Hi, we want a new robot for the catalogue: one that drives through a small pharmacy and picks orders off the shelves with an arm. The buyers are independent pharmacies and small chains with no technician on site, and a few labs. Plan on 300 a year.

It works in opening hours, among customers. Boxes stand on open shelves beside the aisle, 0.9 to 1.5 m above the floor. They range from lip-balm cartons to 0.5 kg packs, and nobody should have to step in when the size changes. They're packed tight, so the last 100 mm of the hand has to fit a gap 30 mm across. It checks each box's code, then puts the box in an order bin that carries 5 kg. Aisles are 900 mm wide and it must turn on the spot there. Keep the body under 550 mm wide with everything that sticks out, and the whole robot under 100 kg. It should drive at 1 m/s or more and pick for two hours on a charge. Floors are level, with joints up to 2 mm and mat edges up to 10 mm, ramped 1 in 6. Some shops have stairs going down. It must stop short of a person standing in its way, and it must not go over the stairs. Staff must be able to roll a stopped robot aside. The labs will fit their own hands, so the end of the arm has to take ISO 9409-1-50-4-M6.

We build robots, with our own machining and sheet metal, and buy in castings. Two limits: no injection moulds at this volume, and only the electronics bench solders. The fitters on the line don't.

**Design reasoning**

**What the aisle and the shelf ask**

The arm's worst case is stretched out level with 0.5 kg on the hand. The base's worst cases are a full stop at top speed with a full bin, and the arm hanging out over one side. I take 87 kg for the robot and 92.5 kg with bin and box loaded.

**A fixed arm on a base that turns about its middle**

A lifting column with a short arm would need 600 mm of travel, and would raise about 10 kg of arm to 1.5 m over a narrow wheelbase. A six-axis arm on a fixed deck avoids that. Its shoulder axis is 886 mm up. Links of 380 and 405 mm, with a 69 mm elbow offset, put the wrist centre up to 791 mm away. At 1.5 m the wrist is 614 mm above the shoulder, which leaves almost 500 mm of sideways reach. The wrist works ahead of the cabinet and points the hand sideways into the shelf.

Driven wheels at one end of this 604 mm body would sweep a circle of about 1.2 m. With the axle in the middle and two wheels driven separately, the body turns within about 0.7 m.

**Six wheels on one floor**

Two drive wheels and four castors on a rigid chassis would leave a drive wheel hanging over a mat edge. Springs would cure that but let the cabinet sway under the arm. So each drive wheel shares a swing arm with a rear castor, and the pivot is midway, 80 mm from each and 96 mm above the floor. The arm rocks 6° one way and 4° the other, until it meets the chassis.

Each 170 mm hub motor gives 5 N m rated and 13 N m peak: 2 × 5 / 0.085 = 118 N of thrust, or 306 N peak. The whole loaded robot on a 1 in 6 ramp needs 92.5 × 9.81 × 0.164 = 149 N. A 50 mm castor needs 0.43 of its load to climb 2 mm, so even half the weight on the front pair asks 195 N.

**A hand for the gap**

Fingers need room on both sides of a box, and tightly packed boxes leave none. Suction needs only the front face. A 12 mm tube and a 6 mm stay carry the cup, and everything in the last 115 mm stays within 22 mm with the 20 mm cup.

At 60 kPa a 20 mm cup pulls 19 N. With friction of 0.5 and a safety factor of 4 it holds 0.24 kg by the side, and a 30 mm cup holds 0.54 kg. One cup can't serve both ends of the range, so a self-locking changer picks from four tools: three with round cups of 15, 20 and 30 mm, and one with an upright oblong cup of 20 × 40 mm. A round 40 mm cup would be too wide for the gap, and the 30 mm one fills it with no play. The oblong cup is as narrow as the 20 mm one and holds 714 mm² × 60 kPa × 0.5 / 4 = 5.4 N, or 0.55 kg. The spares hang in a bay in the cabinet's left side. Two unequal flats on each tool let it hang only one way round.

**Six joints from three cartridges**

Building motors and gears straight into the castings would mean testing them only in a finished arm. Instead each joint is a cartridge, run in on the bench and slid into its barrel. There are three sizes, each used twice.

- **J2, shoulder:** (1.4×0.19 + 1.9×0.38 + 1.1×0.58 + 1.2×0.80 + 1.6×0.95 + 0.5×1.18) × 9.81 = 46 N m, with estimated link masses. The 0.6 N m motor through 120 to 1 at 70 % gives 50.
- **J3, elbow:** about 20 N m, against 24 rated.
- **J5, wrist:** about 5 N m, against 7.8.
- **J1** turns about a vertical axis and lifts nothing. **J4** sees little more than the wrist's 5 N m against 24, and **J6** less.

The brakes act before the gears: 0.6 × 120 = 72 N m at the shoulder, 50 at the elbow and 20 at the wrist. Each holds its load. But with the gears' 70 % counted, a blow must reach 103, 71 or 29 N m before they slip, over the joints' peak ratings of 90, 54 and 28. Weaker brakes, or the gears' momentary ratings, are to be worked out.

A crossed roller bearing carries each output. At J1 the stretched arm tilts it with about 54 N m, or 1 kN across the 52 mm roller circle. The upper arm is 56 mm deep with 3.6 mm walls, and sees about 5 MPa.

**What 300 a year allows**

The five arm links are sand-cast in A356, with cores under size in the barrels, then bored. Parting lines and draft shape the skins. The outer covers of base and cabinet ends are ABS, thermoformed on one-sided moulds, so every wall must lean away from the pull. Arm caps, which follow the castings' curves, are printed in PA12. The frame is laser-cut and bent steel: a 10 mm chassis plate, low down for balance, then a 3 mm floor and bulkheads. A 12 mm aluminium plate carries the arm. Most cartridge parts are turned; the hubs, rotor shafts and clamp discs are hardenable 42CrMo4.

Gears, motors, bearings, brakes, hub motors, castors, changer, pump, scanner, computer, the 11 kg battery and its small reserve are bought.

**Leads through the arm**

Power and signals run from board to board through the hollow joints, in three leads. They twist only between a silicone grip in each joint's cable tube and a tie over its board. Each cartridge leaves the bench with its leads soldered on and ended in plugs, and the fitters only plug them together. The vacuum line, camera lead and changer lead don't fit in a 7 mm bore beside these leads, so they go up the outside in a 19 mm hose.

**Stopping**

The wheel brakes give 117.6 / 92.5 = 1.27 m/s². From the top speed of 1.0 m/s, with 0.1 s to react, the robot stops in 0.49 m. The safety scanner's field reaches 0.75 m ahead of the shell. Two sensors in the cabinet's nose watch the floor 0.65 m ahead of the castors; with 35 ms to react the stop takes 0.43 m. From 1.2 m/s the two stops would take 0.69 and 0.61 m, with only 40 to 60 mm in hand, which scanner error and brake wear can use up. Backward, speed is held to 0.1 m/s, with a pressure-sensitive edge on the rear shell and two more floor sensors.

The kick panel, on a 10 mm stroke against a second safety edge, covers what lies under the scan. A hold-to-run button on the right side releases the wheel brakes. With the main switch off or the battery flat they would stay closed, so a small reserve battery behind the computer feeds the button too.

**Building and servicing it**

The base goes together first: posts, castors, swing arms, front end, skirts, battery, rear panel, lid. The cabinet follows, then the arm from the foot outward, then hand, hose and tools. The rear panel unscrews from outside and the battery slides out behind it. Each joint's board is reached under a cap, or by drawing the cartridge.

**Check against the brief**

- **Shelves from 0.9 to 1.5 m:** met by the link lengths. The hose's slack at both ends is to be tested.
- **0.5 kg box:** not yet shown for the shoulder, whose 46 of 50 N m rests on estimated masses. Links and hose are to be weighed, and J2 needs a stronger motor and gear if they come out heavier. The other joints have a sixth or more in hand. Held by its side it needs the 30 mm or the oblong cup; the 20 mm cup holds about 0.2 kg. How far a deep box tilts on its cup is to be tested.
- **30 mm gap over 100 mm:** met with the 15 and 20 mm cups, and with the oblong one where the gap is over 40 mm tall. Missed with the 30 mm cup, so boxes over about 0.2 kg behind a lower gap stay open: a stronger cup that passes it must be worked out, or the buyer asked whether such gaps occur. With so little over 0.5 kg, the oblong cup's grip is to be tested.
- **All sizes without help:** met by the changer, except for boxes over about 0.2 kg behind a 30 mm gap that isn't over 40 mm tall; tool docking is to be tested.
- **Code check:** a fixed reader on the deck; read rate to be tested.
- **Bin, 5 kg:** met for strength: 49 N over the arm plate's 130 mm window would bend the bin's 2 mm floor to about 12 MPa even without the deck under it, and 5052-H32 yields near 190. Its 48 mm walls enclose only 2.3 litres, so 5 kg of boxes would heap over them; taller walls are to be worked out.
- **Turning in 900 mm:** met by the body, at about 700 mm. Folding the arm inside the 900 mm is to be tested.
- **Width:** met, 478 mm from rack to main switch.
- **Mass:** 87 kg estimated, to be weighed.
- **Speed:** met, 1.0 m/s, with nothing to spare.
- **Two hours:** 960 Wh × 0.8 / 350 W = 2.2 h, to be tested.
- **Floor joints and mats:** peak thrust is enough; grip is to be tested. Starting against a joint asks 195 N of drive wheels that carry a quarter of the weight, 227 N, less the 195 × 96 / 160 = 117 N that the thrust shifts to the castors behind them. That is a friction of over 1.7, so the controller backs the robot off and takes the joint rolling, which is to be tested too. A sill would stop it, because the low base has room only for 50 mm castors.
- **Person ahead, stairs:** met by calculation when driving straight with the arm folded, with 210 to 220 mm in hand for scanner error and brake wear. In the picking pose the hand stands over 100 mm ahead of the shell, so the controller folds the arm before the robot drives on. With the hand over the bin, the elbow and its hose still stand about 50 mm ahead of the shell, which leaves 0.75 - 0.05 - 0.49 = 0.21 m before a person. Missed when turning close to a stair edge, because no sensor watches the floor beside the robot. Both sides need floor sensors that stop a turn; their place, and the fastest turn they can stop, are to be worked out. Missed too for a person behind, whom the rear edge has to touch first, and for one beside a turning robot, where nothing looks: safety scanners must cover both. To be tested, on slippery floors too: the brakes are estimated to skid below a friction of about 0.45. The model doesn't have these side sensors and scanners yet, nor the low scanner and the arm's safety-rated limits asked for below; all of them hold up its release.
- **Rolling aside:** met, also with the main switch off or the battery flat. The reserve battery then opens the brakes for 0.8 Ah / 2 A = 0.4 h, even at its fuse's full current. How long it keeps its charge in a parked robot is to be tested.
- **ISO flange:** met, with four M6 threads on a 50 mm circle, a 31.5 mm recess and a 6 mm pin.
- **No injection moulds, no soldering on the line:** met.
- **300 a year:** the processes suit it; not costed.

Weak spots: with the arm stretched to the rear, only about 20 N m is estimated to remain before the robot tips, against 47 or more to the front and sides, so the controller moves it gently there and keeps it from reaching back past the bin. A closing shoulder brake can add 103 - 46 = 57 N m, gear losses counted, so the speed and reach allowed there are to be worked out. The kick panel's 10 mm stroke can't stop the robot from full speed before it pushes a low object. That may be a child, so stopping short of what lies under the scan is missed. A safety scanner must also look ahead near the floor; its place is to be worked out. The shoulder has only 8 % in hand on its continuous rating. No safety sensor watches for a hand near the moving arm above the scan, so safe picking among customers is missed for now. Safety-rated limits must hold the arm's speed and force well below the values of ISO/TS 15066, which are for adult workers. How low, and which safety-rated parts watch over them, is to be worked out. Both are then to be tested, and picking may slow.

design.py (build123d, millimetres) builds the pieces and their assembly, and ends with product, the parts list, where each made piece names the folder of its shop programs. Its other words: bodies: what moves as one, the first standing still; joins: how the copies of a body hold; joints: a tree, each at 0 in the pose drawn; stops: copies that meet at the end of a range; couples: gears, screws, belts and cables; rolls: how it runs on the floor; cables: drawn only; order: each copy with the way it comes from, and how far; show: about six seconds of the product at work; along: threaded on before the wire is fixed; carries: the load of its use; yearly: how many are made in a year; spec: the ratings, loads, sizes and flows of such a product; drives: what moves each axis; tools: tool points with their payload. Part 1 of 6:

FILE: design.py
"""Pharmacy shelf-picking mobile manipulator: a differential-drive base, a cabinet, a six-axis arm and four suction tools."""

import functools
import math
from bisect import bisect
from collections import defaultdict
from itertools import accumulate
from types import SimpleNamespace as Sizes

from build123d import *


# ---------------------------------------------------------------- axes
DECK_Z = 722
ARM_Y = -138  # first axis, ahead of the wheel axle
PAD_T = 4
SHOULDER_RISE = 162
SHOULDER_OFFSET = 86
UPPER_ARM_L = 380
ELBOW_OFFSET = 69
FOREARM_L = 405
FLANGE_L = 132
SLEW = 13  # the arm's plane, turned from the front toward +x
LEAN = 40  # upper arm, back from upright
LIFT = 3  # forearm, above level
ROLL = 90  # the forearm, turned until the wrist bends about an upright axis
BEND = 90 - SLEW  # the tool points square into the shelf

# ---------------------------------------------------------------- joint cartridges: depths run back from the output face
PILOT = 3  # the hub stands this deep in the link that it turns
NOSE = 3.5
LOCK_T = 4.5
LOCK_PITCH, SPANNER_HOLE = 0.75, 1.6
SEAL_W = 4
DISC_T, DISC_STOCK = 2.5, 3  # hardened, and ground on both faces
DISC_NIP, SHIM_T = 0.02, 0.2  # bearing and hub are gauged, and a shim is picked that leaves the ring 0.02 proud, so the disc clamps it
SEAT_GRIP = 0.01  # of a ground journal (k5) in its bearing
BOSS_DOWEL_L, BOSS_DOWEL_IN = 10, 5.2
SPLINE_LIP = 2.5
CASE_WALL, CASE_BOSS, BEARING_BOSS_D = 2, 5, 24  # the rotor's front bearing reaches into the end of the winding
WINDING = 3
WINDING_RIM = 1.2
AIR = 0.5  # between parts that pass each other
SHIELD_T = 2.5
SHIELD_PILOT, SHIELD_BOSS = 1.5, 3
SPRING_LIP, SPRING_H = 0.5, 0.5  # the front bearing floats on a wave washer; the rear one locates the rotor both ways and takes the gear's thrust
ROTOR_BEARING_BORE, ROTOR_BEARING_D, ROTOR_BEARING_W = 15, 21, 4  # 6702
JOURNAL = ROTOR_BEARING_BORE + SEAT_GRIP
SHAFT_BORE, SHAFT_SHOULDER, SHAFT_END, SHAFT_FLAT, SHAFT_TAIL, ROTOR_COLLAR = 9, 17, 14, 6.4, 12, 1.5
TUBE_D, TUBE_WALL, TUBE_MOUTH = 8, 0.5, 0.25
TAIL_BEARING_W = 3.5  # MR128: it carries the tube's free end in the motor's encoder ring
V_RING_D, V_RING_W = 11.6, 3  # V-7A on the tube: its lip runs on the shaft's end, and keeps the gear's grease out of the bore
BRAKE_HUB_L, STEP_BACK = 4.5, 0.2  # the shaft's steps stay short of the rings on them, so these bear on each other
BRAKE_T, BRAKE_SINK = 10, 1.5
STANDOFF_L, STANDOFF_AF, STANDOFF_PCD, STANDOFF_THREAD = 5, 4.5, 37, 4
STANDOFF_ANGLES = (60, 180, 300)
BRAKE_ANGLES = (90, 210, 330)
ENCODER_D, ENCODER_T, ENCODER_GAP = 29, 2, 1.3  # one nonius ring on each side of the board, with its read head 0.4 from it
BOARD_T, BOARD_BORE = 1.6, 9
TIE_ANGLES = range(0, 360, 45)
RADIAL_ANGLES = (67.5, 112.5, 157.5, 202.5, 247.5, 292.5)  # clear of the bridge to the next barrel
KEY_PIN_D, KEY_PIN_L, KEY_ANGLE = 2, 5, 202.5  # a pin in the barrel finds a slot in the cartridge, and so lines up the radial threads
KEY_SLOT_W, KEY_SLOT_L, KEY_SLOT_IN, KEY_PIN_IN, KEY_SCALLOP = 2.1, 3.5, 3, 2, 6
LEAD_HOLE, LEAD_BUSH_D, LEAD_SLOT, LEAD_ANGLE = 4, 5.5, 3, 22.5  # the motor's leads are laid in from the rim, with their plug on; the board is turned to them
# On a board, as angles from the motor's plug: solder pads for the bus from the shaft and for the bus across the bridge, and the brake's plug
SHAFT_PADS, BRIDGE_PADS = {"plus": -46.5, "signal": -55, "minus": -58}, {"plus": -35, "signal": -62, "minus": -69.5}
SIGNAL_PADS, SPARE_PADS = -58, 70  # both signal tails share three pads; the spare ones take the bench's lead, and at J6 the end resistor of the bus
SIGNAL_R, BUTTON_PADS, BRAKE_PLUG_ANGLE = 17.4, 100, 80
JOINT_BOARD = Sizes(name="Joint board", d=53, pad_r=23.8, pad_hole=2.15, plug_r=23.6, phase_d=1.3, dip=0)
WRIST_BOARD = Sizes(name="Wrist board", d=47, pad_r=21.8, pad_hole=1.15, plug_r=20.8, phase_d=0.9, dip=1.5)  # its poles dip under the wrist's cap
DOWEL_D, DOWEL_L, DOWEL_OUT = 3, 8, 2.5  # the pilot centres a hub before its dowel enters
DOWEL_HOLE, DOWEL_MOUTH = 3.1, 3.7
SLIP = 0.03  # play of a pilot, and the bond line of a glued seat
CLEAR = {2.5: 2.9, 3: 3.4, 4: 4.5, 5: 5.5, 6: 6.6, 8: 9}
PITCH = {2.5: 0.45, 3: 0.5, 4: 0.7, 5: 0.8, 6: 1, 8: 1.25, 10: 1.5, 12: 1.75}
CAP_HEAD = {2.5: (4.5, 2.5), 3: (5.5, 3), 4: (7, 4), 5: (8.5, 5), 6: (10, 6), 8: (13, 8)}  # ISO 4762
SUNK_HEAD = 2.24  # ISO 10642, head over thread


def cartridge(**given):
    """The depths of one size of joint, from its bearing, gear and motor."""
    s = Sizes(**given)
    s.bearing_z = NOSE + LOCK_T
    s.disc_z = s.bearing_z + s.bearing_w
    s.cup_z = s.disc_z + DISC_T
    s.spline_z = s.cup_z + s.cup
    s.case_z = s.spline_z + s.spline_w
    s.stack_z = s.case_z + CASE_BOSS + AIR
    s.shield_z = s.stack_z + s.stack + WINDING + AIR + SHIELD_PILOT
    s.brake_z = s.shield_z + SHIELD_T
    s.rotor_bearings = (s.case_z + SPRING_LIP + SPRING_H, s.brake_z - ROTOR_BEARING_W)
    s.ring_z = s.brake_z + BRAKE_T
    s.board_z = s.ring_z + STANDOFF_L
    s.tail_z = s.board_z - ENCODER_GAP - TAIL_BEARING_W
    s.board_top = s.board_z + BOARD_T
    s.lock_d = s.bearing_d + 2
    s.boss_screw = 2 + 2 * s.boss_m
    s.boss_thread = round(s.boss_screw - s.boss_t - DISC_T + 1.5 * PITCH[s.boss_m] + 0.12, 1)
    s.lead_r = s.stator_d / 2 - 3.5
    s.hub_angles = [(k + 0.5) * 360 / s.hub_n for k in range(s.hub_n)]
    return s


# The gear sets are the standard cup sets 20 (high torque), 17 and 14 at their full lengths, screwed and dowelled to their hubs;
# motors and brakes are sized to the barrels and rated from their nearest standard sizes
LARGE = cartridge(name="Large", gear="high-torque cup component set 20", ratio=120, case_d=74, hub_d=45, hub_m=4, hub_n=8, hub_pcd=35, web=5,
                  bearing_bore=40, bearing_d=65, bearing_w=10, roller_pcd=52, seal_d=52, pitch_d=50.8, spline_d=70, spline_w=7.5, tie_pcd=62, tie="Cap screw", tie_l=45,
                  cup=21.5, boss_d=32, boss_t=3, boss_bore=16, boss_pcd=24, boss_m=5, boss_dowel_pcd=27, stator_d=56, stator_bore=39, stack=16, rotor_bore=29,
                  brake_d=55, brake_pcd=49, board=JOINT_BOARD, radial_z=63, rated=50, peak=90, motor_nm=0.6, brake_nm=0.6, grams=(100, 38, 88, 160, 65, 150, 93, 67, 0.5))
MEDIUM = cartridge(name="Medium", gear="cup component set 17", ratio=100, case_d=64, hub_d=35, hub_m=4, hub_n=6, hub_pcd=24, web=5,
                   bearing_bore=30, bearing_d=55, bearing_w=10, roller_pcd=42, seal_d=42, pitch_d=43.18, spline_d=60, spline_w=6.5, tie_pcd=54, tie="Cap screw", tie_l=40,
                   cup=20, boss_d=27, boss_t=3, boss_bore=11, boss_pcd=19, boss_m=5, boss_dowel_pcd=21.5, stator_d=48, stator_bore=33, stack=14, rotor_bore=25,
                   brake_d=47, brake_pcd=41, board=JOINT_BOARD, radial_z=56.5, rated=24, peak=54, motor_nm=0.38, brake_nm=0.5, grams=(64, 28, 50, 105, 40, 105, 75, 50, 0.4))
SMALL = cartridge(name="Small", gear="cup component set 14", ratio=100, case_d=53, hub_d=28, hub_m=3, hub_n=6, hub_pcd=20, web=4,
                  bearing_bore=25, bearing_d=41, bearing_w=8, roller_pcd=33, seal_d=35, pitch_d=35.56, spline_d=50, spline_w=6, tie_pcd=44, tie="Sunk screw", tie_l=35,
                  cup=17.5, boss_d=23, boss_t=2.4, boss_bore=11, boss_pcd=17, boss_m=4, boss_dowel_pcd=18.5, stator_d=38, stator_bore=25, stack=10, rotor_bore=18,
                  brake_d=44, brake_pcd=33, board=WRIST_BOARD, radial_z=49.5, rated=7.8, peak=28, motor_nm=0.11, brake_nm=0.2, grams=(42, 18, 28, 55, 16, 80, 28, 22, 0.2))

# ---------------------------------------------------------------- the arm's bus: heights are over a joint's board
# Three leads of high-flex wire for 200 C: two poles, and a signal lead with CAN H, CAN L and the brake release. Each has its side in a row, and its colour
BUS = {"plus": (-1, "red rubber"), "signal": (0, "blue rubber"), "minus": (1, "black rubber")}
BUS_D, BUS_TURN, BUNDLE_R, BUTTON_LEAD_D = 2.1, 6.5, 1.25, 1
BUNDLE_H = BUS_D + 1.5 * BUNDLE_R
# They twist only between a grip in the tube's output end and a tie on the lead bridge, whose eye keeps them off the tube's mouth
GRIP_BORE, GRIP_L = 2 * BUNDLE_R + BUS_D, 8
SPAN_D, SPAN_BACK, SPAN_Z, SPAN_T, SPAN_EYE, SPAN_LEG_D = 30.4, 13, 3.8, 1.5, 6.2, 6.6
SPAN_TOP = SPAN_Z + SPAN_T
SPACER_D, SPACER_L = 4, 3  # of brass in each leg, so that the board's screws clamp metal on metal
BED_FROM, BED_TO, BED_W, BED_T, BED_TOP, BED_FOOT = 7, 11.7, 4.3, 1.4, 7.3, 1
BED_ANGLE = SHAFT_PADS["signal"] + LEAD_ANGLE
BUS_TIE_W, BUS_TIE_T = 2.5, 1
POLE_PLUG_D, SIGNAL_PLUG, PLUG_PITCH = 4, (3.8, 5.4), 6.5  # one in each lead, so that they pass the links' cable holes
PLUG_L = {"Pole plug": 15, "Signal plug": 11, "Fuse link": 32}
HOUSING_PLUG = Sizes(name="Housing plug", w=14, l=22, h=5.5, x=-10.5, pitch=4.5, lead_d=BUS_D)  # between the two joints of a housing
WRIST_PLUG = Sizes(name="Wrist plug", w=11, l=16, h=4.5, x=-9, pitch=3, lead_d=1.5)

# ---------------------------------------------------------------- arm links
BARREL_WALL = 3  # over a cartridge
BEAM_WALL = 3.6
BORE_STOCK = 1.3  # cored bores are this much a side under size
SEAM = 0.8
LEAD_IN = 0.5
CAP_WALL, CAP_GAP, CAP_POST_D, CAP_SCREW_BORE, POST_SCREW_THREAD, POST_SCREW_GRIP = 2, 0.5, 7, 4.8, 5, 4
SEAT_STOCK, SEAT_RELIEF = 2, 1.2  # the caps over the boards lie on milled seats
TAB_D, TAB_L, TAB_T, TAB_PLAY, TAB_SCREW_Z, INSERT_SINK = 12, 10, 4.8, 0.1, -5.2, 0.4  # two tabs stand in milled scallops, and are screwed like the cartridges
DOME_TABS, SLANT_TABS = (112.5, 247.5), (90, 270)
INSERT_D, INSERT_L = 4, 4
CABLE_HOLE, CABLE_WAY, SLEEVE_BORE = 12, 14, 8
FOOT_D, FOOT_RIM, FOOT_FLARE, FOOT_ROOM = 108, 6, 40, 68
FOOT_PCD, FOOT_SEAT, FOOT_POCKET, FOOT_PIN, FOOT_PIN_DEPTH = 92, 10, 11, 5, 5.5
FOOT_PIN_HOLE, FOOT_PIN_SLOT, FOOT_PIN_MOUTH = 5.05, 1, 7  # one hole and one short slot, both countersunk
# Shoulder and elbow each hold two joints: one in a barrel with a domed end, one in a cross barrel with a slanted end.
SHOULDER = Sizes(size=LARGE, side=1, offset=SHOULDER_OFFSET, seam=67, output=88, top=30, dome=22, cap=(4, 13, 37), cross_seam=37, cross_output=91, slant_at=10, slant=15, blend=7,
                 bridge=[(0, -23, 46, -33, 33, 3, 0), (40, -29, 39, -29, 29, 3, 0), (86, -35, 35, -24, 27, 3, 0)])
ELBOW = Sizes(size=MEDIUM, side=-1, offset=ELBOW_OFFSET, seam=55, output=74.5, top=35, dome=20, cap=(12, 10, 29), cross_seam=40, cross_output=79.5, slant_at=18, slant=18, blend=5,
              bridge=[(0, -27, 25, -27, 27, 3, 0), (35, -27, 26, -27, 27, 3, 0), (69, -27, 27, -27, 27, 3, 0)])
CROSS_DRAFT = 1.2
CROWN_R, CROWN_EDGE, CROWN_WALL = 200, 2.5, 1.5  # the slanted caps
UPPER_HUBS = (Sizes(size=LARGE, at=0, way=1, seam=SHOULDER.cross_seam + SEAM, output=SHOULDER.cross_output, end=104, round=18, cover=57, post_r=24.5),
              Sizes(size=MEDIUM, at=UPPER_ARM_L, way=-1, seam=ELBOW.cross_seam + SEAM, output=ELBOW.cross_output, end=92, round=14, cover=47, post_r=19.5))
UPPER_ARM_ROWS = [(0, 60, 99, -34, 34, 4, 0), (50, 61, 101, -33, 33, 4, 0), (110, 60, 100, -30, 30, 4, 0), (200, 56, 96, -28, 28, 4, 0),
                  (290, 52, 91, -27, 27, 4, 0), (340, 52, 89, -28, 28, 4, 0), (380, 52, 87, -29, 29, 4, 0)]
UPPER_BLEND = 8
COVER_SCREW_L = 8
FOREARM_ROOT = FOREARM_L - ELBOW.seam - SEAM
FOREARM_ROWS = [(4, -81, -48, -23, 23, 2.6, 0), (45, -86, -45, -27, 27, 2.6, 0), (90, -85, -39, -27, 27, 2.5, 0), (140, -78, -28, -27, 27, 2.4, 0), (190, -65, -8, -29, 29, 2.3, 0),
                (240, -50, 15, -32, 32, 2.1, 0), (285, -38, 32, -35, 35, 2, 0), (315, -35.4, 35.4, -35.4, 35.4, 2, 0), (FOREARM_ROOT, -35.4, 35.4, -35.4, 35.4, 2, 0)]
FOREARM_END = Sizes(seam=44, bottom=87, dome=18, cap=(69, 16, 33), post_r=19, screw=12, boss=46)
ADAPTER_D, ADAPTER_T, ADAPTER_RADIAL_Z, ADAPTER_RADIAL_N, ADAPTER_THREAD, ADAPTER_KEY = 65, 12, -3, 6, 6.5, 30
WRIST = Sizes(d=60, wall=4.6, seam=40, output=67, top=30, dome=24, cap=(7, 2, 30), nose_d=58.6, nose_seam=74, nose_output=115, blend=3, screw=12)
NOSE_RELIEF_D, NOSE_RELIEF_L = 51.6, 20  # bored behind the last joint, for its board and leads
LUG_AT, LUG_T, LUG_FACE_D, LUG_WAY_D = 19.7, 7.5, 8, 49.5  # two lugs between the wrist's joints carry its cap, and are milled to pass the board
BAND_W, BAND_D = 4, 58.5
FLANGE_D, FLANGE_RIM_D, FLANGE_RIM_L, FLANGE_WELL = 58, 63, 10, 27
ISO_PCD, ISO_RECESS, ISO_RECESS_L, ISO_PIN, ISO_THREAD = 50, 31.5, 6.2, 6, 8  # ISO 9409-1-50-4-M6
BUTTON_D, BUTTON_AT, BUTTON_ANGLE = 13, 105, 115
BUTTON_WAY_D, BUTTON_WAY_Z, BUTTON_WAY_L = 2, 4, 22  # a slanted hole for its bare lead
PLUG_AT, PLUG_DROP, PLUG_W, PLUG_T, PLUG_SCREWS_AT, PLUG_SCREWS, PLUG_THREAD = 99, 47, 16, 3, 117.5, (-3.5, 3.5), 6
HOSE_D, STRAP_W, STRAP_T = 19, 4.8, 1.2
SQUEEZE = 0.3  # of a rubber sleeve in its hole, on the diameter
UPPER_STRAP_AT, FOREARM_STRAP_AT, FLANGE_TIE_AT = 255, 88, 91
TIE_W, TIE_EYE, TIE_EYE_ANGLE = 3.6, 9.6, -26  # the flange's tie also goes round what leaves the hose
LEAD_TIE_AT, LEAD_TIE_D = (70, 0, -68), 7  # round the camera's two leads

# ---------------------------------------------------------------- tool: lengths run from the changer's face toward the cup
TOOL_PLATE_D, TOOL_PLATE_T, TOOL_PLATE_SINK = 68, 10, 6.5
CHUCK_L, CHUCK_FLAT, CHUCK_PCD = 40, 32, 56
CHUCK_ANGLES = (22.5, 112.5, 202.5, 292.5)
CHUCK_PADS, CHUCK_PAD_W, CHUCK_PAD_ANGLE = ((-36, -22), (-20, -1)), 15, 103
TOOL_AT = FLANGE_L + TOOL_PLATE_T + CHUCK_L
STUD_D, STUD_L, STUD_M, STUD_THREAD, STUD_AF = 33, 24, 12, 14, 30
TOOL_D, TOOL_L, TOOL_NECK_D, TOOL_NECK_AT, TOOL_END = 63, 42, 51, 50, 74
TOOL_GROOVE_D, TOOL_GROOVE_AT, TOOL_GROOVE_W = 55, 12, 4
TOOL_PIN_R, TOOL_PIN_MOUTH = 23, 7  # the chuck's countersink catches the pin from 3 degrees off
TOOL_FLATS, TOOL_FLAT_AT = (-26, 29), 26  # two unequal flats key a tool in the rack, and it hangs by their shoulders
TOOL_POCKET = Sizes(angle=54, w=12, z0=22, z1=40, floor=29, corner=2.5)
AIR_BORE, AIR_WAY, AIR_OFF = 6, 6.5, -1.5
PROBE_D, PROBE_WALL, PROBE_OFF, STAY_D, STAY_OFF, SOCKET_L = 12, 2, -3.5, 6, 6.5, 10
PROBE_SOCKETS = ((PROBE_OFF, PROBE_D + 0.1), (STAY_OFF, STAY_D + 0.1))
NOSE_AT, NOSE_D, NOSE_L, CUP_OFF = 171, 21.5, 18, -1
CUP_D, SPARE_CUPS, CUP_L = 20, (15, 30, "20x40"), {15: 18, 20: 21, 30: 26}
OBLONG_CUP, OBLONG_L = (40, 20), 21  # it stands upright, and so passes the gap with a heavy box
BUFFER_D, BUFFER_L, BUFFER_R, BUFFER_THREAD = 11, 21, 20, 7
SADDLE_W, SADDLE_L, SADDLE_T = 42, 33, 11
SADDLE_AT, SADDLE_SCREWS, SADDLE_SINK, SADDLE_THREAD = -23, (-7, 7), 5, 6
CHEEK_T = 3
CHEEK = ((-54, 36), (-39, 78), (-30, 94), (-17, 90), (-4, 83), (-2, 33), (-40, 33))
CHEEK_SCREWS = ((-35, 37.5), (-11, 37.5))
CAMERA_AT, CAMERA_TILT, CAMERA_H, CAMERA_L = (-12, 69), 15, 42, 30
CAMERA_SCREWS = ((-11, 12), (-11, -12))

# ---------------------------------------------------------------- base
BASE_W, BASE_FRONT, BASE_ARC, BASE_CORNER = 436, 236, 1000, 48
BASE_LEVELS = ((18, 15), (26, 9), (52, 4.5), (112, 0), (222, 0))  # height, and how far the skin lies in from the plan
FASCIA_TOP = BASE_LEVELS[-1][0]
KICK_TOP, KICK_BACK, BASE_TOP, LID_INSET = 112, -180, 256, 14
SKIRT_X, SKIRT_Y, SKIRT_Z, SKIRT_CORNER = 199, 212, 50, 30
PANEL_T, PANEL_GAP = 3, 1
CHASSIS_Z, CHASSIS_T, CHASSIS_INSET, BUMPER_ROOM = 66, 10, 12, 10
CASTOR_X, CASTOR_Y, CASTOR_D, CASTOR_W, CASTOR_TRAIL, CASTOR_M, CASTOR_STEM = 150, -150, 50, 20, 18, 10, 15  # the front pair swivels behind the kick panel's stroke
POST_X, POST_Y, POST_D, POST_THREAD = 164, 179, 20, 18
WHEEL_D, WHEEL_W, TRACK, AXLE_D = 170, 50, 340, 16
AXLE_KEY, AXLE_KEY_L, AXLE_KEY_IN, HUB_KEYWAY, WASHER_T = 5, 16, 3, 10.3, 2.5  # DIN 6885
# Each swing arm is a bogie: it carries a drive wheel ahead of its pivot and a castor behind. No spring lifts the base, and braking presses the wheel down
SWING_X, SWING_W, PIVOT_Y, PIVOT_Z, PIVOT_D, TAIL_Y, TAIL_W = 115, 20, 80, 96, 12, 160, 26
SWING_RISE, SWING_DROP = 6, 4  # degrees of the wheel's end, until heel or nose meets the chassis: the wheel keeps the floor where it rises 13 by a ramp of 1 in 6; steps may be 2.5 high
SWING_NOSE, SWING_HEEL, SWING_CROWN, TAIL_WINDOW = (-66, -56), (192, 200), 20, (46, 52)
BLOCK_W, BLOCK_L, BLOCK_H, BLOCK_SCREWS, BLOCK_SINK = 20, 42, 32, 27, 10
BUSH_L, BUSH_FLANGE_D, BUSH_FLANGE = 9, 20, 1
PIVOT_L, PIVOT_PLAY = 25, 0.2  # shoulder screw ISO 7379 12 x 25
PIVOT_SINK = PIVOT_L - SWING_W - 2 * BUSH_FLANGE - PIVOT_PLAY
# The battery slides in from the rear: its front tongue goes under two studs, and two screws hold the rear one
BATTERY, BATTERY_Y, BATTERY_T, BATTERY_X, BATTERY_STUD_Y, BATTERY_BOLT_Y, SHOULDER_STUD_D = (160, 266, 143), 34, 3, 50, -111, 177, 8
BUMPER_W, BUMPER_PAD, BUMPER_PAD_Z = 300, 20, 88  # the front kick panel stands on a safety edge and two foam pads
# Two ribs fasten the kick panel to a carrier, which hangs under the chassis on four studs in slots and slides straight back
CARRIER_T, CARRIER_FROM, CARRIER_TO, CARRIER_SIDE, CARRIER_NOTCH, CARRIER_SLOT = 2, 110, 216, 22, (58, 76, -170), 10
BUMPER_STUDS, BUMPER_STUD_L = [(side * x, y) for side in (-1, 1) for x, y in ((30, -190), (70, -118))], 2.5
BUMPER_RIB_TURN, BUMPER_RIB_TOP, BUMPER_SCREW_Z = 5.6, 61, 52
CLIFF_AT, CLIFF_D, CLIFF_Z, CLIFF_L = (150, 200), 12, 60, 45
LOOKOUT_AT, LOOKOUT_Z, LOOKOUT_DOWN, LOOKOUT_OUT = (90, -262), 278, 28, 8
HOLDER_D, HOLDER_BOSS, HOLDER_FOOT, HOLDER_T, HOLDER_SCREWS, HOLDER_WINDOW = 18, (20, 32), (-20, 20, 19, 27), 3, ((-16, 23), (16, 23)), (-10.8, 10.8, -4, 38)
SLOT_W, SLOT_Z, SLOT_R, SLOT_BACK, TRAY_T = 280, 176, 25, -120, 2  # the lidar's recess
RIB_TURN, RIB_T, RIB_FOOT, RIB_SCREWS = 4, 10, 172, (182, 204)  # the ribs stand square to the bowed panels
REAR_RIB_TURN, REAR_RIB_TOP, REAR_SCREWS_Z = 5.6, 190, (124, 178)  # the rear fascia comes off from outside, and the battery passes between its ribs
PILOT_HOLE, PILOT_DEPTH = 2.7, 15  # for a tapping screw 3.5
SKIRT_RIB_Y, SKIRT_RIB_X, SKIRT_RIB_SCREW = 110, 182, 192
LIDAR_Y, LIDAR_W, LIDAR_BASE, LIDAR_HEAD_D, LIDAR_H, LIDAR_SCREWS = -163, 68, 36, 56, 100, 52
LIGHT_PATH, LIGHT_W = ((83, 165), (148, 167), (168, 203), (180, 214)), 7
SONAR_Z, SONAR_D = 139, 20
CLIP_AT, CLIP_W, CLIP_H, CLIP_EYE = (108, -158), 10, 16, 11.5  # under the lidar's tray, for the lights' leads
CONTACT_X, CONTACT_Z, CONTACT_W, CONTACT_H, CONTACT_L, CONTACT_STUD, CONTACT_EARS = 30, 150, 36, 20, 17, 12, 11  # sunk 2 in the fascia
CONTACT_BACK, CONTACT_T, CONTACT_PLATE, CONTACT_BOSS_D = 216.5, 4, (68, 132, 200), 10  # their plate of nylon: half width, from and to
RELAY, RELAY_Z, RELAY_EARS = (56, 26, 18), 185, 68
DUCT_AT, DUCT_D, DUCT_WALL = (118, 45), 50, 2

# ---------------------------------------------------------------- cabinet
CABINET_W, FLOOR_Z, FLOOR_T, TRIM_GAP = 450, 285, 3, 0.3
SHELL_FRONT, SHELL_KNUCKLE, SHELL_CORNER, SHELL_RIM, SHELL_T = 292, (120, 283), 243, 210, 3
SHELL_BROW, BROW_R, BROW_SLOPE, SHELL_DRAFT = 260, 647, 17, 3
ARCH_W, ARCH_TOP_W, ARCH_H, ARCH_R = 390, 264, 60, 60
GRILLE_W, GRILLE_Z, GRILLE_SLOTS, GRILLE_PITCH, GRILLE_SLOT_H, GRILLE_T = 378, 297, (165, 152, 138, 118), 12, 6.4, 3
TRIM_W, TRIM_T, TRIM_SCREWS = 17, 6, (-170, -60, 60, 170)
REAR_EDGE_W, REAR_EDGE_T, REAR_EDGE_Z, REAR_EDGE_H = 420, 20, 352, 15  # a safety edge on the rear shell, which meets things first when the robot backs
ANTENNA, ANTENNA_Z = (22, 115, 6), 545  # upright inside the rear shell, outside the cabinet's steel
CLINCH_HOLE = 5.4  # for a self-clinching nut M4
SKIN_T, SKIN_R, DECK_LIP = 2, 3, 20  # deck and side panels
BULKHEAD_Y, BULKHEAD_T, BULKHEAD_FLANGE, BULKHEAD_SIDE = 208, 3, 43, 22
PLATE_W, PLATE_L, PLATE_T, PLATE_WINDOW = 308, 400, 12, (-128, 120, 30, 160)
PLATE_Z = DECK_Z - SKIN_T - PLATE_T
PLATE_SCREWS_X = (-110, 0, 110)
SIDE_SCREW_Y, SIDE_SCREW_Z = 195, (305, 440, 570, 690)
DECK_SCREWS = [(-146, -194), (146, -194), (146, 194), (-70, 194)]
SHELL_BLOCK_X, SHELL_BLOCK_Z, SHELL_BLOCK_W = 180, (400, 560), 30
FAN_X, FAN_Z, FAN_W, FAN_T, FAN_SCREWS = 55, 360, 80, 25, 71.5
SHELF_Z, SHELF_W, SHELF_T, SHELF_LIP, SHELF_SCREWS_X = 440, 290, 2, 24, (-120, 0, 120)
SHELF_WAY, SHELF_WAY_D = (70, -150), 60
OPENING, SURROUND = (-77, 115, -192, -84), (-105, 141, -230, -47)  # x from, x to, y from, y to
SURROUND_SCREWS = [(x, y) for x in (-93, 129) for y in (-192, -59)]
PAD = (-66, 84, -190, -86)
HOSE_HOLE_AT, HOSE_HOLE_D = (98, -130), 26
HOSE_BRACKET = Sizes(x=56, w=25, y=-145, l=46, h=26, t=3, holes=13, hole_z=18)
LINES_X, LINES_Y, LINE_D = 94, (-126, -134), 6  # the air line and the tool's cable, where they leave the deck
BAY_X, BAY_FRONT, BAY_BACK, BAY_Z = -156, -183, 115, 478
BAY_MOUTH = ((BAY_FRONT, 520), (-70, 520), (BAY_BACK, 620))
BAY_SCREWS_Y, BAY_THREAD = (-150, -34, 82), 9
RACK_X, RACK_Y, RACK_PITCH, RACK_Z, RACK_T, RACK_L, RACK_PLAY = -200, -34, 72, 676, 3, 290, 0.15  # four stations; the front one is that of the tool in use
BIN, BIN_H, BIN_T, BIN_DIVIDER = (-76, 190, -5, 186), 48, 2, 126
BIN_SCREWS = [(x, y) for x in (-55, 137) for y in (12, 172)]
BOX, BOX_H, BOX_CHAMFER, BOX_WALL = (-189, -92, 134, 208), 63, 20, 3
BOX_SCREWS, BOX_CABLE, BOX_CABLE_D = ((-181, 142), (-181, 200), (-100, 142)), (-118, 148), 14
STOP_Z, STOP_Y, STOP_D, STOP_RISE = 755, 168, 30, 21
READER_AT, READER, READER_TILT, STAND_T = (-178, 140, 842), (52, 62, 44), 38, 3
SWITCH_AT, RELEASE_AT = (120, 340), (160, 340)  # main switch and brake release, on the right side panel

# Bought equipment: middle of its footprint, size, and what it stands on
FLOOR_TOP, SHELF_TOP, CHASSIS_TOP = FLOOR_Z + FLOOR_T, SHELF_Z + SHELF_T, CHASSIS_Z + CHASSIS_T
EAR, EAR_T = 12, 2
UNITS = {
    "Wheel driver": ((0, -168, CHASSIS_TOP), (90, 80, 32)),
    "Arm controller": ((-115, -95, FLOOR_TOP), (150, 100, 45)),
    "Converter 24 V": ((-140, 20, FLOOR_TOP), (100, 60, 32)),
    "Converter 12 V": ((-140, 110, FLOOR_TOP), (100, 60, 32)),
    "Contactor": ((15, 15, FLOOR_TOP), (46, 46, 58)),
    "Contactor 2": ((15, 70, FLOOR_TOP), (46, 46, 58)),
    "Precharge resistor": ((95, -15, FLOOR_TOP), (50, 20, 16)),
    "Precharge relay": ((162, -15, FLOOR_TOP), (28, 28, 44)),
    "Safety relay": ((15, 120, FLOOR_TOP), (90, 45, 70)),
    "Brake resistor": ((150, 125, FLOOR_TOP), (80, 30, 20)),
    "Computer": ((0, 90, SHELF_TOP), (190, 140, 60)),
    "Vacuum pump": ((-55, -125, SHELF_TOP), (120, 56, 66)),
    "Vacuum valve": ((-70, -35, SHELF_TOP), (50, 22, 40)),
    "Vacuum sensor": ((20, -35, SHELF_TOP), (32, 30, 34)),
    "Vacuum filter": ((100, -60, SHELF_TOP), (36, 36, 60)),
    "Reserve battery": ((40, 180, SHELF_TOP), (150, 32, 60)),
}
POWER_BOARD_AT, POWER_BOARD, POWER_BOARD_HOLES, POWER_BOARD_RISE = (95, -90), (130, 80), (120, 70), 8
FUSE_PEG, FUSE_PEG_D = (52, 11.6), 2.4  # locates the main fuse's holder
POWER_PLUGS = {"Battery": (42, 28), "Contactor": (42, -28), "Wheel driver": (14, -28), "Arm": (-14, -28), "Brake resistor": (-42, -28),
               "Converter 24 V": (-14, 28), "Converter 12 V": (14, 28), "Brake release": (-42, 32)}  # terminals on the power board

# ================================================================ shared features
UP = (Align.CENTER, Align.CENTER, Align.MIN)
DOWN = (Align.CENTER, Align.CENTER, Align.MAX)
FLIP = Rot(180, 0, 0)


def polar(d, angle, z=0):
    return (d / 2 * math.cos(math.radians(angle)), d / 2 * math.sin(math.radians(angle)), z)


def spaced(n, start=0):
    return [start + 360 * k / n for k in range(n)]


def facing(at, way):
    """A place at a point, with its z along way."""
    return Plane(at, z_dir=way).location


def half_section(*corners):
    """A turned piece's half section from (diameter, z) corners; a third number chamfers that corner."""
    points = [Vector(c[0] / 2, c[1]) for c in corners]
    outline = []
    for k, (corner, p) in enumerate(zip(corners, points)):
        beside = (points[k - 1], points[(k + 1) % len(points)])
        outline += [p + (q - p).normalized() * corner[2] for q in beside] if len(corner) > 2 else [p]
    with BuildSketch(Plane.XZ) as section:
        with BuildLine():
            Polyline(*outline, close=True)
        make_face()
    return section.sketch


def turned(*corners):
    with BuildPart() as part:
        revolve(half_section(*corners), Axis.Z)
    return part.part


def drill_point(d):
    return d / 2 / math.tan(math.radians(59))


@functools.cache
def tapped(m, depth):
    """A blind thread below z = 0, with the tap drill's hole and point under it."""
    core, floor = round(20 * (m - PITCH[m]) + 0.1) / 20, depth + round(1.5 * PITCH[m] + 0.1, 1)
    return turned((0, 0), (m, 0), (m, -depth), (core, -depth), (core, -floor), (0, -floor - drill_point(core)))


@functools.cache
def reamed(d, depth):
    """A blind dowel hole below z = 0."""
    core, floor = d - 0.2, depth + 0.6
    return turned((0, 0), (d, 0), (d, -depth), (core, -depth), (core, -floor), (0, -floor - drill_point(core)))


@functools.cache
def sunk(m, depth, above=0):
    """A clearance hole for a countersunk screw whose head is flush with z = 0."""
    head = SUNK_HEAD * m
    return turned((0, above), (head + 2 * above, above), (CLEAR[m], (CLEAR[m] - head) / 2), (CLEAR[m], -depth), (0, -depth))


def countersink(d):
    """A 90 degree cone below z = 0."""
    return turned((0, 0), (d, 0), (0, -d / 2))


def rim_slot(d, angle, width, inward, z0, z1):
    """A slot with a round end, cut in from the rim of a round piece."""
    with BuildPart() as slot:
        with BuildSketch(Plane.XY.offset(z0)):
            with Locations(polar(d, angle)):
                SlotOverall(2 * inward, width, rotation=angle)
        extrude(amount=z1 - z0)
    return slot.part


def section(x, y0, y1, z0, z1, n, mid, slope):
    """The outline across X at x: y0 to y1 wide at height mid, z0 to z1 high. n: 2 an ellipse, 4 nearly square. Both halves lean in from mid by slope, the draft."""
    y, half, edges = (y0 + y1) / 2, (y1 - y0) / 2, []
    for high in (z1 - mid, z0 - mid):
        lean = slope * abs(high)
        turns = [k * math.pi / 400 for k in range(401)]
        rise = [abs(math.sin(t)) ** (2 / n) if 0 < k < 400 else 0 for k, t in enumerate(turns)]
        fine = [Vector(x, y + (half - lean * r) * math.copysign(abs(math.cos(t)) ** (2 / n), math.cos(t)), mid + high * r) for t, r in zip(turns, rise)]
        run = [0, *accumulate((b - a).length for a, b in zip(fine, fine[1:]))]
        spots = [(bisect(run, s := run[-1] * k / 12) - 1, s) for k in range(1, 12)]
        points = [fine[0], *(fine[i] + (fine[i + 1] - fine[i]) * ((s - run[i]) / (run[i + 1] - run[i])) for i, s in spots), fine[-1]]
        ways = [Vector(0, -lean, way * high).normalized() * (run[-1] / 12) for way in (1, -1)]
        edges.append(Edge.make_spline(points, ways, parameters=list(range(13)), scale=False))
    return Wire(edges)


def even(rows):
    """Rows at even steps, on curves that pass through the given ones and never overshoot them."""
    steps = [b[0] - a[0] for a, b in zip(rows, rows[1:])]
    rates = [[(v - u) / h for u, v in zip(a, b)] for a, b, h in zip(rows, rows[1:], steps)]
    slopes = [rates[0], *([2 * p * q / (p + q) if p * q > 0 else 0 for p, q in zip(a, b)] for a, b in zip(rates, rates[1:])), rates[-1]]
    out, count = [], max(round(sum(steps) / 22), 5)
    for i in range(count):
        s, k = i * sum(steps) / (count - 1), 0
        while k < len(steps) - 1 and s > steps[k]:
            s, k = s - steps[k], k + 1
        t, h = s / steps[k], steps[k]
        out.append([(1 + 2 * t) * (1 - t) ** 2 * a + t * (1 - t) ** 2 * h * p + t * t * (3 - 2 * t) * b + t * t * (t - 1) * h * q
                    for a, b, p, q in zip(rows[k], rows[k + 1], slopes[k], slopes[k + 1])])
    return out


def flowing(rows, at, wall=0, draft=1.5):
    """A smooth solid along X of the plane at, through rows (x, y0, y1, z0, z1, n, mid); with wall, the room inside it."""
    rows = even(rows)
    near = [(rows[max(k - 1, 0)], rows[min(k + 1, len(rows) - 1)]) for k in range(len(rows))]
    rows = [(r[0], *(r[i] + wall * math.hypot(1, (b[i] - a[i]) / (b[0] - a[0])) * (1 if i % 2 else -1) for i in range(1, 5)), *r[5:]) for r, (a, b) in zip(rows, near)]
    return Solid.make_loft([at * section(*r, math.tan(math.radians(draft))) for r in rows])


def barrel(d, z0, z1, radius):
    """A round housing from z0, closed at z1 by a rounded end."""
    with BuildPart() as part:
        with Locations((0, 0, (z0 + z1) / 2)):
            Cylinder(d / 2, abs(z1 - z0), rotation=(0, 0, -90))
        fillet(part.edges().filter_by(GeomType.CIRCLE).sort_by_distance((0, 0, z1))[0], radius)
    return part.part


def saddle(level, straight, reach, top):
    """What a saddle cap covers of a barrel along Z: all above a line that runs level from behind and sweeps up to the top at -Y."""
    with BuildPart() as part:
        with BuildSketch(Plane.YZ):
            with BuildLine():
                back = Line((45, level), (-straight, level))
                TangentArc(back @ 1, (-reach, top), tangent=back % 1)
                Polyline((-reach, top), (-reach, top + 15), (45, top + 15), (45, level))
            make_face()
        extrude(amount=45, both=True)
    return part.part


# ================================================================ skins of the cast links; with a wall, the room inside
def outer_d(size):
    return size.case_d + 2 * BARREL_WALL


def cross_axis(h):
    """The second barrel of a shoulder or elbow: z runs toward its seam, x toward the bridge."""
    return Plane((0, -h.offset, 0), x_dir=(0, 1, 0), z_dir=(h.side, 0, 0)).location


def slant_plane(h):
    """The seat of the slanted cap, with z outward."""
    return cross_axis(h) * Pos(0, 0, -h.slant_at) * Rot(0, 180 + h.slant, 0)


def cross_barrel(h, grow=0):
    """The second barrel, drafted both ways from the parting."""
    d, draft = outer_d(h.size) + 2 * grow, 2 * math.tan(math.radians(CROSS_DRAFT))
    widest = d + draft * h.cross_seam
    return cross_axis(h) * Rot(0, 0, 12) * turned((0, -45), (widest - draft * 45, -45), (widest, 0), (d, h.cross_seam), (0, h.cross_seam))


def slant_region(h):
    """What is cast open over the slanted seat."""
    with BuildPart() as region:
        add(cross_barrel(h, 0.6))
        split(bisect_by=Plane(slant_plane(h)).offset(SEAT_STOCK))
    return region.part


def cross_d(h, z):
    """The second barrel's diameter, so far from the parting."""
    return outer_d(h.size) + 2 * math.tan(math.radians(CROSS_DRAFT)) * (h.cross_seam - z)


def slant_seat_d(h):
    return round(cross_d(h, h.slant_at) / math.cos(math.radians(h.slant)) + 2 * SEAT_RELIEF, 1)


def dome_region(h, rise=0, gap=0):
    """Over the seat of a saddle cap: so much above its level part, and so far behind its sweep."""
    level, straight, reach = h.cap
    return saddle(level + rise, straight, reach - gap, h.top + 2)


def blended(first, others, radius):
    """Bodies joined, with a fillet along each crease between them."""
    with BuildPart() as part:
        add([first, *others])
        creases = [e for e in part.edges() if e.geom_type == GeomType.BSPLINE and first.shell().distance_to(e @ 0.4) < 0.001
                   and any(other.shell().distance_to(e @ 0.4) < 0.001 for other in others)]
        fillet(creases, radius)
    return part.part


def bridge(h, wall=0):
    return flowing(h.bridge, Plane((0, 0, 0), x_dir=(0, -1, 0), z_dir=(h.side, 0, 0)), wall)


def dome_barrel(h, wall=0, past=0):
    return barrel(outer_d(h.size) - 2 * wall, -h.seam - past, h.top - wall, h.dome - wall)


def dome_seat(h):
    """The cartridge in the domed barrel: origin on its output face, z toward its board, x toward the bridge."""
    return Plane((0, 0, -h.output), x_dir=(0, -1, 0), z_dir=(0, 0, 1)).location


def cross_seat(h):
    return cross_axis(h) * Pos(0, 0, h.cross_output) * FLIP


HOUSINGS = {"shoulder": SHOULDER, "elbow": ELBOW}


@functools.cache
def housing_skin(name):
    h = HOUSINGS[name]
    return blended(bridge(h), [dome_barrel(h), cross_barrel(h)], h.blend)


@functools.cache
def housing_room(name):
    h = HOUSINGS[name]
    wall = BARREL_WALL + BORE_STOCK
    with BuildPart() as room:
        add(dome_barrel(h, wall, past=10))
        with Locations(cross_axis(h)):
            Cylinder(outer_d(h.size) / 2 - wall, 100)
        add(bridge(h, wall))
    return room.part


def hub_axis(u):
    """One end of the upper arm, with z along its joint, away from the seam."""
    return Plane((0, 0, u.at), x_dir=(0, 0, u.way), z_dir=(1, 0, 0)).location


def hub_seat(u):
    return hub_axis(u) * Pos(0, 0, u.output) * FLIP


def hub_barrel(u, wall=0, past=0):
    return hub_axis(u) * barrel(outer_d(u.size) - 2 * wall, u.seam - past, u.end - wall, u.round - wall)


def upper_beam(wall=0):
    return flowing(UPPER_ARM_ROWS, Plane((0, 0, 0), x_dir=(0, 0, 1), z_dir=(0, 1, 0)), wall)


@functools.cache
def upper_arm_skin():
    return blended(upper_beam(), [hub_barrel(u) for u in UPPER_HUBS], UPPER_BLEND)


def hub_web(s):
    """The web that a joint's hub is screwed to, as cast: its rim is notched on the beam's side to pass the bus."""
    r = outer_d(s) / 2 + 1
    with BuildPart() as web:
        with Locations((0, 0, -s.web - 1)):
            Cylinder(r, s.web + 1 + PILOT + 1, align=UP)
        with BuildSketch(Plane.XZ):
            Polygon((s.hub_pcd / 2 + 5, -s.web - 1), (r + 1, -s.web - 1), (r + 1, PILOT + 1), (s.hub_d / 2 + 6, PILOT + 1), align=None)
        extrude(amount=CABLE_WAY / 2, both=True, mode=Mode.SUBTRACT)
    return web.part


@functools.cache
def upper_arm_room():
    with BuildPart() as room:
        add(upper_beam(BEAM_WALL))
        for u in UPPER_HUBS:
            add(hub_barrel(u, BEAM_WALL + 0.2, past=10))
            add(hub_seat(u) * hub_web(u.size), mode=Mode.SUBTRACT)
    return room.part


def forearm_beam(wall=0):
    return flowing(FOREARM_ROWS, Plane((0, 0, 0), x_dir=(0, 1, 0), z_dir=(1, 0, 0)), wall, draft=0)


def forearm_barrel(wall=0):
    return barrel(WRIST.d - 2 * wall, -FOREARM_END.seam, wall - FOREARM_END.bottom, FOREARM_END.dome - wall)


def forearm_region(gap=0):
    level, straight, reach = FOREARM_END.cap
    return FLIP * saddle(level + gap, straight, reach - gap, FOREARM_END.bottom + 2)


def forearm_opening():
    """What the casting leaves open under its cap: the web stands into it as a boss."""
    with BuildPart() as opening:
        add(forearm_region())
        with Locations((0, 0, -FOREARM_WEB_Z)):
            Cylinder(FOREARM_END.boss / 2, SMALL.web + PILOT, align=UP, mode=Mode.SUBTRACT)
    return opening.part


FOREARM_WEB_Z = WRIST.output + SMALL.web + 1
FOREARM_HUB_SEAT = Plane((0, 0, -WRIST.output), x_dir=(0, 1, 0), z_dir=(0, 0, 1)).location
FOREARM_ROOT_SEAT = Plane((0, FOREARM_L - ELBOW.output, 0), x_dir=(0, 0, -1), z_dir=(0, 1, 0)).location


@functools.cache
def forearm_skin():
    with BuildPart() as skin:
        add([forearm_beam(), forearm_barrel()])
    return skin.part

@functools.cache
def forearm_room():
    with BuildPart() as room:
        add([forearm_beam(BEAM_WALL), forearm_barrel(BEAM_WALL)])
        with Locations(FOREARM_HUB_SEAT * Pos(0, 0, -SMALL.web - 1)):  # the web that the joint's hub is screwed to
            Cylinder(WRIST.d / 2 + 0.5, SMALL.web + 1 + PILOT + 1, align=UP, mode=Mode.SUBTRACT)
    return room.part


WRIST_BEND_SEAT = Plane((0, 0, -WRIST.output), x_dir=(0, -1, 0), z_dir=(0, 0, 1)).location
WRIST_ROLL_SEAT = Plane((0, -WRIST.nose_output, 0), x_dir=(0, 0, 1), z_dir=(0, 1, 0)).location


def wrist_barrels(wall=0, past=0):
    with BuildPart() as nose:
        with BuildSketch(Plane((0, 0, 0), x_dir=(0, 0, 1), z_dir=(0, -1, 0))):
            Circle(WRIST.nose_d / 2 - wall)
        extrude(amount=WRIST.nose_seam + past)
    return barrel(WRIST.d - 2 * wall, -WRIST.seam - past, WRIST.top - wall, WRIST.dome - wall), nose.part


WRIST_POSTS = [Pos(x, -LUG_AT, WRIST.cap[0]) for x in (-LUG_AT, LUG_AT)]


@functools.cache
def wrist_skin():
    upright, nose = wrist_barrels()
    return blended(upright, [nose], WRIST.blend)


@functools.cache
def wrist_room():
    with BuildPart() as room:
        add(wrist_barrels(WRIST.wall, past=10))
        with BuildSketch(Plane.XY.offset(WRIST.cap[0] - LUG_T)):
            with Locations(*[(way * (LUG_AT + CAP_POST_D / 2), -LUG_AT) for way in (-1, 1)]):
                SlotCenterToCenter(CAP_POST_D, CAP_POST_D)
        extrude(amount=LUG_T + SEAT_STOCK, mode=Mode.SUBTRACT)
    return room.part


# ================================================================ arm links and their caps
def radial_places(d, z, angles):
    """Flush heads round a barrel, z outward."""
    return [facing(polar(d - 0.4, a, z), polar(2, a)) for a in angles]


def case_bore(s, seam):
    """The seat of a cartridge, from the link's seam to the shoulder behind the end shield."""
    d = s.case_d + SLIP
    return turned((0, seam - 1), (d + 2 * LEAD_IN + 2, seam - 1), (d, seam + LEAD_IN), (d, s.brake_z), (0, s.brake_z))


def hub_pocket(s, seam):
    """Room round a cartridge's nose, the pilot for its hub, and the cable hole."""
    d, pilot = s.case_d + 1, s.hub_d + SLIP
    return turned((0, seam + 1), (d + 2 * LEAD_IN + 2, seam + 1), (d, seam - LEAD_IN), (d, PILOT), (pilot, PILOT, LEAD_IN), (pilot, 0),
                  (CABLE_HOLE, 0), (CABLE_HOLE, -s.web - 1), (0, -s.web - 1))


def hub_screw_places(s):
    return [Pos(polar(s.hub_pcd, a, -s.web)) * FLIP for a in s.hub_angles]


def hub_holes(s, seat=Location()):
    """Cuts the holes for a hub's screws and dowel through the web of the piece in hand."""
    with Locations(*[seat * Pos(polar(s.hub_pcd, a)) for a in s.hub_angles]):
        Cylinder(CLEAR[s.hub_m] / 2, s.web + 1, align=DOWN, mode=Mode.SUBTRACT)
    with Locations(seat * Pos(polar(s.hub_pcd, 180))):
        Cylinder(DOWEL_HOLE / 2, s.web + 1, align=DOWN, mode=Mode.SUBTRACT)
        add(countersink(DOWEL_MOUTH), mode=Mode.SUBTRACT)


def radial_holes(places):
    with Locations(*places):
        add(sunk(3, BARREL_WALL + 1, 1.2), mode=Mode.SUBTRACT)


def key_holes(places):
    """Cuts the reamed holes for the pins that key a cartridge."""
    with Locations(*places):
        Cylinder(KEY_PIN_D / 2, 2 * KEY_PIN_L, mode=Mode.SUBTRACT)


def housing_places(h, z, angles):
    """Round the domed barrel, and round the cross barrel."""
    return [dome_seat(h) * p for p in radial_places(outer_d(h.size), z, angles)], [cross_seat(h) * p for p in radial_places(cross_d(h, h.cross_output - z), z, angles)]


def housing_screws(h):
    return housing_places(h, h.size.radial_z, RADIAL_ANGLES)


def housing_pins(h):
    return [pin for (pin,) in housing_places(h, h.size.shield_z - KEY_PIN_IN, [KEY_ANGLE])]


def cap_seats(h):
    """Of the saddle cap and the slanted cap: the seat with z outward, the barrel's diameter under it, and the angles of the tabs."""
    return (Sizes(at=dome_seat(h) * Pos(0, 0, h.output + h.cap[0]), d=outer_d(h.size), bore=h.size.case_d, angles=DOME_TABS),
            Sizes(at=slant_plane(h), d=cross_d(h, h.slant_at + TAB_SCREW_Z), bore=h.size.case_d, angles=SLANT_TABS))


def tab_places(seat):
    return [seat.at * Rot(0, 0, a) * Pos((seat.bore - TAB_D) / 2, 0) for a in seat.angles]


def tab_screws(seat):
    return [seat.at * p for p in radial_places(seat.d, TAB_SCREW_Z, seat.angles)]


def tab_inserts(seat):
    return [seat.at * facing(polar(seat.bore - 2 * (TAB_PLAY + INSERT_SINK), a, TAB_SCREW_Z), polar(2, a)) for a in seat.angles]


def make_housing(name):
    h = HOUSINGS[name]
    with BuildPart() as housing:
        add(housing_skin(name))
        add([dome_region(h), slant_region(h)], mode=Mode.SUBTRACT)
        with Locations(slant_plane(h)):
            Cylinder(slant_seat_d(h) / 2, 30, align=UP, mode=Mode.SUBTRACT)
        add(housing_room(name), mode=Mode.SUBTRACT)
        for seat in cap_seats(h):
            bored(TAB_D, tab_places(seat), TAB_L)
            radial_holes(tab_screws(seat))
        add(dome_seat(h) * case_bore(h.size, h.output - h.seam), mode=Mode.SUBTRACT)
        add(cross_seat(h) * case_bore(h.size, h.cross_output - h.cross_seam), mode=Mode.SUBTRACT)
        for places in housing_screws(h):
            radial_holes(places)
        key_holes(housing_pins(h))
    return housing.part


def make_shoulder():
    return make_housing("shoulder")


def make_elbow():
    return make_housing("elbow")


def cover_posts(u):
    return [hub_seat(u) * Pos(0, y, -u.size.web) * FLIP for y in (-u.post_r, u.post_r)]


def make_upper_arm():
    with BuildPart() as arm:
        add(upper_arm_skin())
        add(upper_arm_room(), mode=Mode.SUBTRACT)
        for u in UPPER_HUBS:
            add(hub_seat(u) * hub_pocket(u.size, u.output - u.seam), mode=Mode.SUBTRACT)
            with Locations(hub_seat(u) * Pos(0, 0, -u.size.web)):  # the way to the screws
                Cylinder(u.cover / 2, 20, align=DOWN, mode=Mode.SUBTRACT)
            hub_holes(u.size, hub_seat(u))
            with Locations(*cover_posts(u)):
                add(tapped(2.5, POST_SCREW_THREAD), mode=Mode.SUBTRACT)
    return arm.part


FOREARM_POSTS = [Pos(x, 0, -FOREARM_WEB_Z) * FLIP for x in (-FOREARM_END.post_r, FOREARM_END.post_r)]
FOREARM_SCREWS = [FOREARM_ROOT_SEAT * p for p in radial_places(2 * FOREARM_ROWS[-1][2], ADAPTER_RADIAL_Z, spaced(ADAPTER_RADIAL_N))]
FOREARM_PINS = [FOREARM_ROOT_SEAT * p for p in radial_places(2 * FOREARM_ROWS[-1][2], PILOT - ADAPTER_T + KEY_PIN_IN, [ADAPTER_KEY])]


def make_forearm():
    seam, d = FOREARM_ROOT - FOREARM_L + ELBOW.output, ADAPTER_D + SLIP
    with BuildPart() as arm:
        add(forearm_skin())
        add(forearm_opening(), mode=Mode.SUBTRACT)
        add(forearm_room(), mode=Mode.SUBTRACT)
        add(FOREARM_HUB_SEAT * hub_pocket(SMALL, WRIST.output - FOREARM_END.seam), mode=Mode.SUBTRACT)
        with Locations(FOREARM_HUB_SEAT * Pos(0, 0, -SMALL.web)):  # spot face for the screws
            Cylinder(FLANGE_WELL / 2, 3, align=DOWN, mode=Mode.SUBTRACT)
        hub_holes(SMALL, FOREARM_HUB_SEAT)
        with Locations(*FOREARM_POSTS):
            add(tapped(2.5, POST_SCREW_THREAD), mode=Mode.SUBTRACT)
        add(FOREARM_ROOT_SEAT * turned((0, seam + 1), (d + 2 * LEAD_IN + 2, seam + 1), (d, seam - LEAD_IN), (d, PILOT - ADAPTER_T), (0, PILOT - ADAPTER_T)), mode=Mode.SUBTRACT)
        radial_holes(FOREARM_SCREWS)
        key_holes(FOREARM_PINS)
    return arm.part


WRIST_BARRELS = ((WRIST_BEND_SEAT, WRIST.d), (WRIST_ROLL_SEAT, WRIST.nose_d))
WRIST_SCREWS = [[seat * p for p in radial_places(d, SMALL.radial_z, RADIAL_ANGLES)] for seat, d in WRIST_BARRELS]
WRIST_PINS = [seat * p for seat, d in WRIST_BARRELS for p in radial_places(d, SMALL.shield_z - KEY_PIN_IN, [KEY_ANGLE])]


def make_wrist():
    with BuildPart() as wrist:
        add(wrist_skin())
        add(dome_region(WRIST), mode=Mode.SUBTRACT)
        add(wrist_room(), mode=Mode.SUBTRACT)
        bored(LUG_WAY_D, [(0, 0, WRIST.cap[0] + SEAT_STOCK)], LUG_T + SEAT_STOCK)
        with Locations(*WRIST_POSTS):
            Cylinder(LUG_FACE_D / 2, WRIST.top, align=UP, mode=Mode.SUBTRACT)
            add(tapped(2.5, POST_SCREW_THREAD), mode=Mode.SUBTRACT)
        add(WRIST_BEND_SEAT * case_bore(SMALL, WRIST.output - WRIST.seam), mode=Mode.SUBTRACT)
        add(WRIST_ROLL_SEAT * case_bore(SMALL, WRIST.nose_output - WRIST.nose_seam), mode=Mode.SUBTRACT)
        with Locations(WRIST_ROLL_SEAT * Pos(0, 0, SMALL.brake_z)):
            Cylinder(NOSE_RELIEF_D / 2, NOSE_RELIEF_L, align=UP, mode=Mode.SUBTRACT)
        for places in WRIST_SCREWS:
            radial_holes(places)
        key_holes(WRIST_PINS)
    return wrist.part


FOOT_SEAT_AT = Pos(0, 0, SHOULDER_RISE - SHOULDER.output) * Rot(0, 0, 90)
FOOT_TOP = SHOULDER_RISE - SHOULDER.seam - SEAM
FOOT_WEB_Z = SHOULDER_RISE - SHOULDER.output - LARGE.web
FOOT_SCREWS = [polar(FOOT_PCD, a)[:2] for a in spaced(4, 45)]
FOOT_PINS = [polar(FOOT_PCD, a)[:2] for a in (0, 180)]


def foot_blank():
    r = outer_d(LARGE) / 2
    with BuildPart() as foot:
        with BuildSketch(Plane.XZ):
            with BuildLine():
                Polyline((r, FOOT_FLARE), (r, FOOT_TOP), (0, FOOT_TOP), (0, FOOT_WEB_Z), (FOOT_ROOM / 2, FOOT_WEB_Z), (FOOT_ROOM / 2, 0),
                         (FOOT_D / 2 - LEAD_IN, 0), (FOOT_D / 2, LEAD_IN), (FOOT_D / 2, FOOT_RIM))
                TangentArc((r, FOOT_FLARE), (FOOT_D / 2, FOOT_RIM), tangent=(0, -1))
            make_face()
        revolve(axis=Axis.Z)
        add(FOOT_SEAT_AT * hub_pocket(LARGE, SHOULDER.output - SHOULDER.seam - SEAM), mode=Mode.SUBTRACT)
    return foot.part


def foot_slot():
    with BuildSketch() as slot:
        with Locations(FOOT_PINS[1]):
            SlotCenterToCenter(FOOT_PIN_SLOT, FOOT_PIN_HOLE)
    return slot.sketch


def make_foot():
    with BuildPart() as foot:
        add(foot_blank())
        hub_holes(LARGE, FOOT_SEAT_AT)
        with Locations(*[(x, y, FOOT_SEAT) for x, y in FOOT_SCREWS]):
            Cylinder(FOOT_POCKET / 2, FOOT_FLARE, align=UP, mode=Mode.SUBTRACT)
            Cylinder(CLEAR[6] / 2, FOOT_SEAT, align=DOWN, mode=Mode.SUBTRACT)
        with Locations(Pos(FOOT_PINS[0]) * FLIP):
            add(reamed(FOOT_PIN_HOLE, FOOT_PIN_DEPTH), mode=Mode.SUBTRACT)
        extrude(foot_slot(), amount=FOOT_PIN_DEPTH, mode=Mode.SUBTRACT)
        with Locations(*[Pos(x, y) * FLIP for x, y in FOOT_PINS]):
            add(countersink(FOOT_PIN_MOUTH), mode=Mode.SUBTRACT)
    return foot.part


def adapter_blank():
    back = PILOT - ADAPTER_T
    return turned((CABLE_HOLE, 0), (MEDIUM.hub_d + SLIP, 0), (MEDIUM.hub_d + SLIP, PILOT, LEAD_IN), (ADAPTER_D, PILOT, LEAD_IN), (ADAPTER_D, back, LEAD_IN),
                  (MEDIUM.hub_d, back), (MEDIUM.hub_d, -MEDIUM.web), (CABLE_HOLE, -MEDIUM.web))


ADAPTER_THREADS = [facing(polar(ADAPTER_D, a, ADAPTER_RADIAL_Z), polar(2, a)) for a in spaced(ADAPTER_RADIAL_N)]


def make_forearm_adapter():
    with BuildPart() as adapter:
        add(adapter_blank())
        hub_holes(MEDIUM)
        with Locations(*ADAPTER_THREADS):
            add(tapped(3, ADAPTER_THREAD), mode=Mode.SUBTRACT)
        add(rim_slot(ADAPTER_D, ADAPTER_KEY, KEY_SLOT_W, KEY_SLOT_IN, PILOT - ADAPTER_T, PILOT - ADAPTER_T + KEY_SLOT_L), mode=Mode.SUBTRACT)
    return adapter.part


FLANGE_FACE = WRIST.nose_output - FLANGE_L
